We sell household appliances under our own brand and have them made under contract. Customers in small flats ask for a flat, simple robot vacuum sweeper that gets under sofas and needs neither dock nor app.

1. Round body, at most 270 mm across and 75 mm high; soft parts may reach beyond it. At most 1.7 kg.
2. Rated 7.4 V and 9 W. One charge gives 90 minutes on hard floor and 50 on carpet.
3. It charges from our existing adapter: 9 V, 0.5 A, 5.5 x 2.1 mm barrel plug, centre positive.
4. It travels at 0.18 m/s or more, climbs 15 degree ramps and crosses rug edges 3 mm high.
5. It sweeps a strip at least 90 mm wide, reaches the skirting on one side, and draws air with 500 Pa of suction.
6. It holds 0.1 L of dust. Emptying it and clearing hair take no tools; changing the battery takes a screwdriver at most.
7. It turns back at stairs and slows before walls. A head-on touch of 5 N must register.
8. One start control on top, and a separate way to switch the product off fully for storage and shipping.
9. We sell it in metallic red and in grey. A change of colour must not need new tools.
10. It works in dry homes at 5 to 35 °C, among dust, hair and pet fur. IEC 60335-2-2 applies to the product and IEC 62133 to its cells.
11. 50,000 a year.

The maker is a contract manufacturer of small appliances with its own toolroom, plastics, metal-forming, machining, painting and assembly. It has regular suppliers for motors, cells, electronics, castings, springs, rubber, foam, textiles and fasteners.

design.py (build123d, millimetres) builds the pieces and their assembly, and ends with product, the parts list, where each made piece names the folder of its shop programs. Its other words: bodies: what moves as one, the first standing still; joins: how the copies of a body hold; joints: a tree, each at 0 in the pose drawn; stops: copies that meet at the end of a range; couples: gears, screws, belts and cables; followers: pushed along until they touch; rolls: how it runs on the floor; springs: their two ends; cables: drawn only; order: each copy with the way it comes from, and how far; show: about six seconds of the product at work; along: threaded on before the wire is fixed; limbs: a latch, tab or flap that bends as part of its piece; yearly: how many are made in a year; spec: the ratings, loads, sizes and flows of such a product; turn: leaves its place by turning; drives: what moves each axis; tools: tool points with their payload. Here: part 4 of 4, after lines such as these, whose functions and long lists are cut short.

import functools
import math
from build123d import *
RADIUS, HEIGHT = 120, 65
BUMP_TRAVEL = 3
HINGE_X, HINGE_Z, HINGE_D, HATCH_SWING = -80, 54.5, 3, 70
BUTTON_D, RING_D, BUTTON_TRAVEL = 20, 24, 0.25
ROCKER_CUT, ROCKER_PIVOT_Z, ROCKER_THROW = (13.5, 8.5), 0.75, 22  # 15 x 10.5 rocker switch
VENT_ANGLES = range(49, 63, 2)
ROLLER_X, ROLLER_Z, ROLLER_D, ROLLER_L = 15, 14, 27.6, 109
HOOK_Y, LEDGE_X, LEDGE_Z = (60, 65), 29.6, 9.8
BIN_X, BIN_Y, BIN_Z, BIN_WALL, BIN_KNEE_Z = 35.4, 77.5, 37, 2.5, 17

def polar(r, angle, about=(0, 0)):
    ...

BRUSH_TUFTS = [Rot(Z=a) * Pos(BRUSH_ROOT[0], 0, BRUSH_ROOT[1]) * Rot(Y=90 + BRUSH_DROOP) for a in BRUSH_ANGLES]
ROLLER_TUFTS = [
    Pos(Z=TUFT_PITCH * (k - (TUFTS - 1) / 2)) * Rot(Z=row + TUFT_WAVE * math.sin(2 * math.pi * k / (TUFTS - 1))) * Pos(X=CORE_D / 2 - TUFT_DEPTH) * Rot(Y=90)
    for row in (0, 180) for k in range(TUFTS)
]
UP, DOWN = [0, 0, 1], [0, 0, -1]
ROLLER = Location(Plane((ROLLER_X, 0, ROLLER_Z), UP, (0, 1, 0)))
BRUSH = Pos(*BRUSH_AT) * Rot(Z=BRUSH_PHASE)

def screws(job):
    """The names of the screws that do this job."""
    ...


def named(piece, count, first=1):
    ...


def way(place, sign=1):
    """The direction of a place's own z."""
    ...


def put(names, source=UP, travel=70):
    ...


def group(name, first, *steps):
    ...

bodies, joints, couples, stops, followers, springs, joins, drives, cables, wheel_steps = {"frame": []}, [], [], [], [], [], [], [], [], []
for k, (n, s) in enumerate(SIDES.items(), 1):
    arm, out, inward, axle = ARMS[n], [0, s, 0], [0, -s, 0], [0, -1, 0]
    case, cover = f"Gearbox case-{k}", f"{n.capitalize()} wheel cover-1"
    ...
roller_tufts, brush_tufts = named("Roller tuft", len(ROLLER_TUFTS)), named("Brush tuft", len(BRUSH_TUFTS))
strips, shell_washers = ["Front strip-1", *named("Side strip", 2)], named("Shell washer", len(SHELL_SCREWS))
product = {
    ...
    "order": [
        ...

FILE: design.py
        *[put([f"Microswitch-{k}", f"Switch lever-{k}"]) for k in range(1, 5)],
        put(named("Edge board", 3)),
        put(["Brush motor-1", "Brush shaft-1"]), put(screws("brush motor"), DOWN),
        *wheel_steps, put(screws("wheel cover")), put(named("Wheel spring", 2)),
        group("roller drive", "Roller gear case-1", put(["Roller motor-1", "Roller motor shaft-1"], [0, -1, 0]),
              *[put(names, [0, 1, 0]) for names in (screws("roller motor"), "Idler pin-1", "Motor pinion-3", "Roller gear-1", "Idler gear-1", "Roller gear lid-1", screws("roller lid"))]),
        put("@roller drive"), put(screws("roller drive")), put("Duct seal-1"),
        group("fan", "Fan base-1", put("Fan pad-1", DOWN), put(["Fan motor-1", "Fan motor shaft-1"], DOWN), put(screws("fan motor")), put("Impeller-1")),
        put("@fan"), put("Scroll-1"), put(screws("fan")),
        put(named("Bumper spring", 2)),
        put("Main board-1"), put(screws("main board")),
        group("button board", "Button board-1", put(["Tact switch-1", "Tact plunger-1"])),
        group("panel", "Inner panel-1", put(["Green lens-1", "White lens-1", "Button-1"], DOWN), put("@button board", DOWN), put(screws("button board"), DOWN),
              put(["Main switch-1", "Rocker-1"]), put("Charging jack-1"), put("Jack nut-1", DOWN)),
        group("top", "Top shell-1", put("Hatch-1", DOWN), put("@panel", DOWN), put(screws("panel"), DOWN),
              put("Bumper-1", DOWN), put(screws("bumper"), DOWN), put(strips, DOWN)),
        put("@top"), put(shell_washers, DOWN), put(screws("shell"), DOWN),
        put("Battery pad-1", DOWN), put("Battery-1", DOWN), put("Battery door-1", DOWN), put(screws("door"), DOWN),
        group("roller", "Roller axle-1", put("Roller core-1", [0, -1, 0], 125),
              *[put(t, way(ROLLER * p), 15) for t, p in zip(roller_tufts, ROLLER_TUFTS)],
              put("Felt washer-1", [0, -1, 0]), put("Felt washer-2", [0, 1, 0]), put("Roller bush-1", [0, -1, 0])),
        {"put": ["@roller"], "path": [[0, -3.5, 0], [0, 0, -40]]},
        group("guard", "Roller guard-1", put("Lip-1", DOWN, 15)),
        {"put": ["@guard"], "turn": {"at": [LEDGE_X, 0, LEDGE_Z + 0.1], "axis": [0, -1, 0], "angle": 12}, "path": [[-1.3, 0, 0], [0, 0, -30]]},
        group("side brush", "Brush hub-1", *[put(t, way(BRUSH * p), 20) for t, p in zip(brush_tufts, BRUSH_TUFTS)]),
        put("@side brush", DOWN),
        group("bin lid", "Bin lid-1", put("Filter-1", DOWN), put("Screen-1", [-1, 0, 0])),
        group("bin", "Bin-1", put("Bin grip-1", [1, 0, 0]), {"put": ["Bin flap-1"], "path": [[5, 0, 0], [0, 0, 30]]},
              {"put": ["@bin lid"], "turn": {"at": [BIN_X, 0, BIN_Z], "axis": [0, -1, 0], "angle": 6}, "path": [[2, 0, 0.2], [0, 0, 30]]}, put("Bin seal-1", [-1, 0, 0])),
        put("@bin", [1, 0, 0], 100),
    ],
    "show": [
        {"move": {"hatch": HATCH_SWING}, "seconds": 0.6}, {"move": {"main switch": ROCKER_THROW}, "seconds": 0.3}, {"move": {"hatch": 0}, "seconds": 0.5},
        {"move": {"button": BUTTON_TRAVEL, "fan": 720, "inlet flap": 40}, "light": True, "seconds": 0.3},
        {"move": {"button": 0, "roll": 300, "side brush": 1440, "roller": 2880, "fan": 7200}, "seconds": 1.8, "steady": True},
        {"move": {"bumper": BUMP_TRAVEL}, "seconds": 0.3},
        {"move": {"bumper": 0, "roll": 100, "caster": -180, "side brush": 2520, "roller": 5040, "fan": 12600}, "seconds": 1.3, "steady": True},
        {"move": {"inlet flap": 0, "bin": 70}, "seconds": 0.8}, {"move": {"bin": 0, "caster": 0}, "seconds": 0.6},
    ],
    "spec": {"size": [2 * RADIUS, 2 * RADIUS, HEIGHT], "grams": 1500, "volts": 7.4, "watts": 9, "run_hours": 1.5,
             "flows": [{"of": "air", "bar": 0.005, "in": [ROLLER_X + 8, 3, 6], "out": [*polar(109, VENT_ANGLES[2]), 14], "open": {"inlet flap": 40}, "bore": 1.5}]},
}
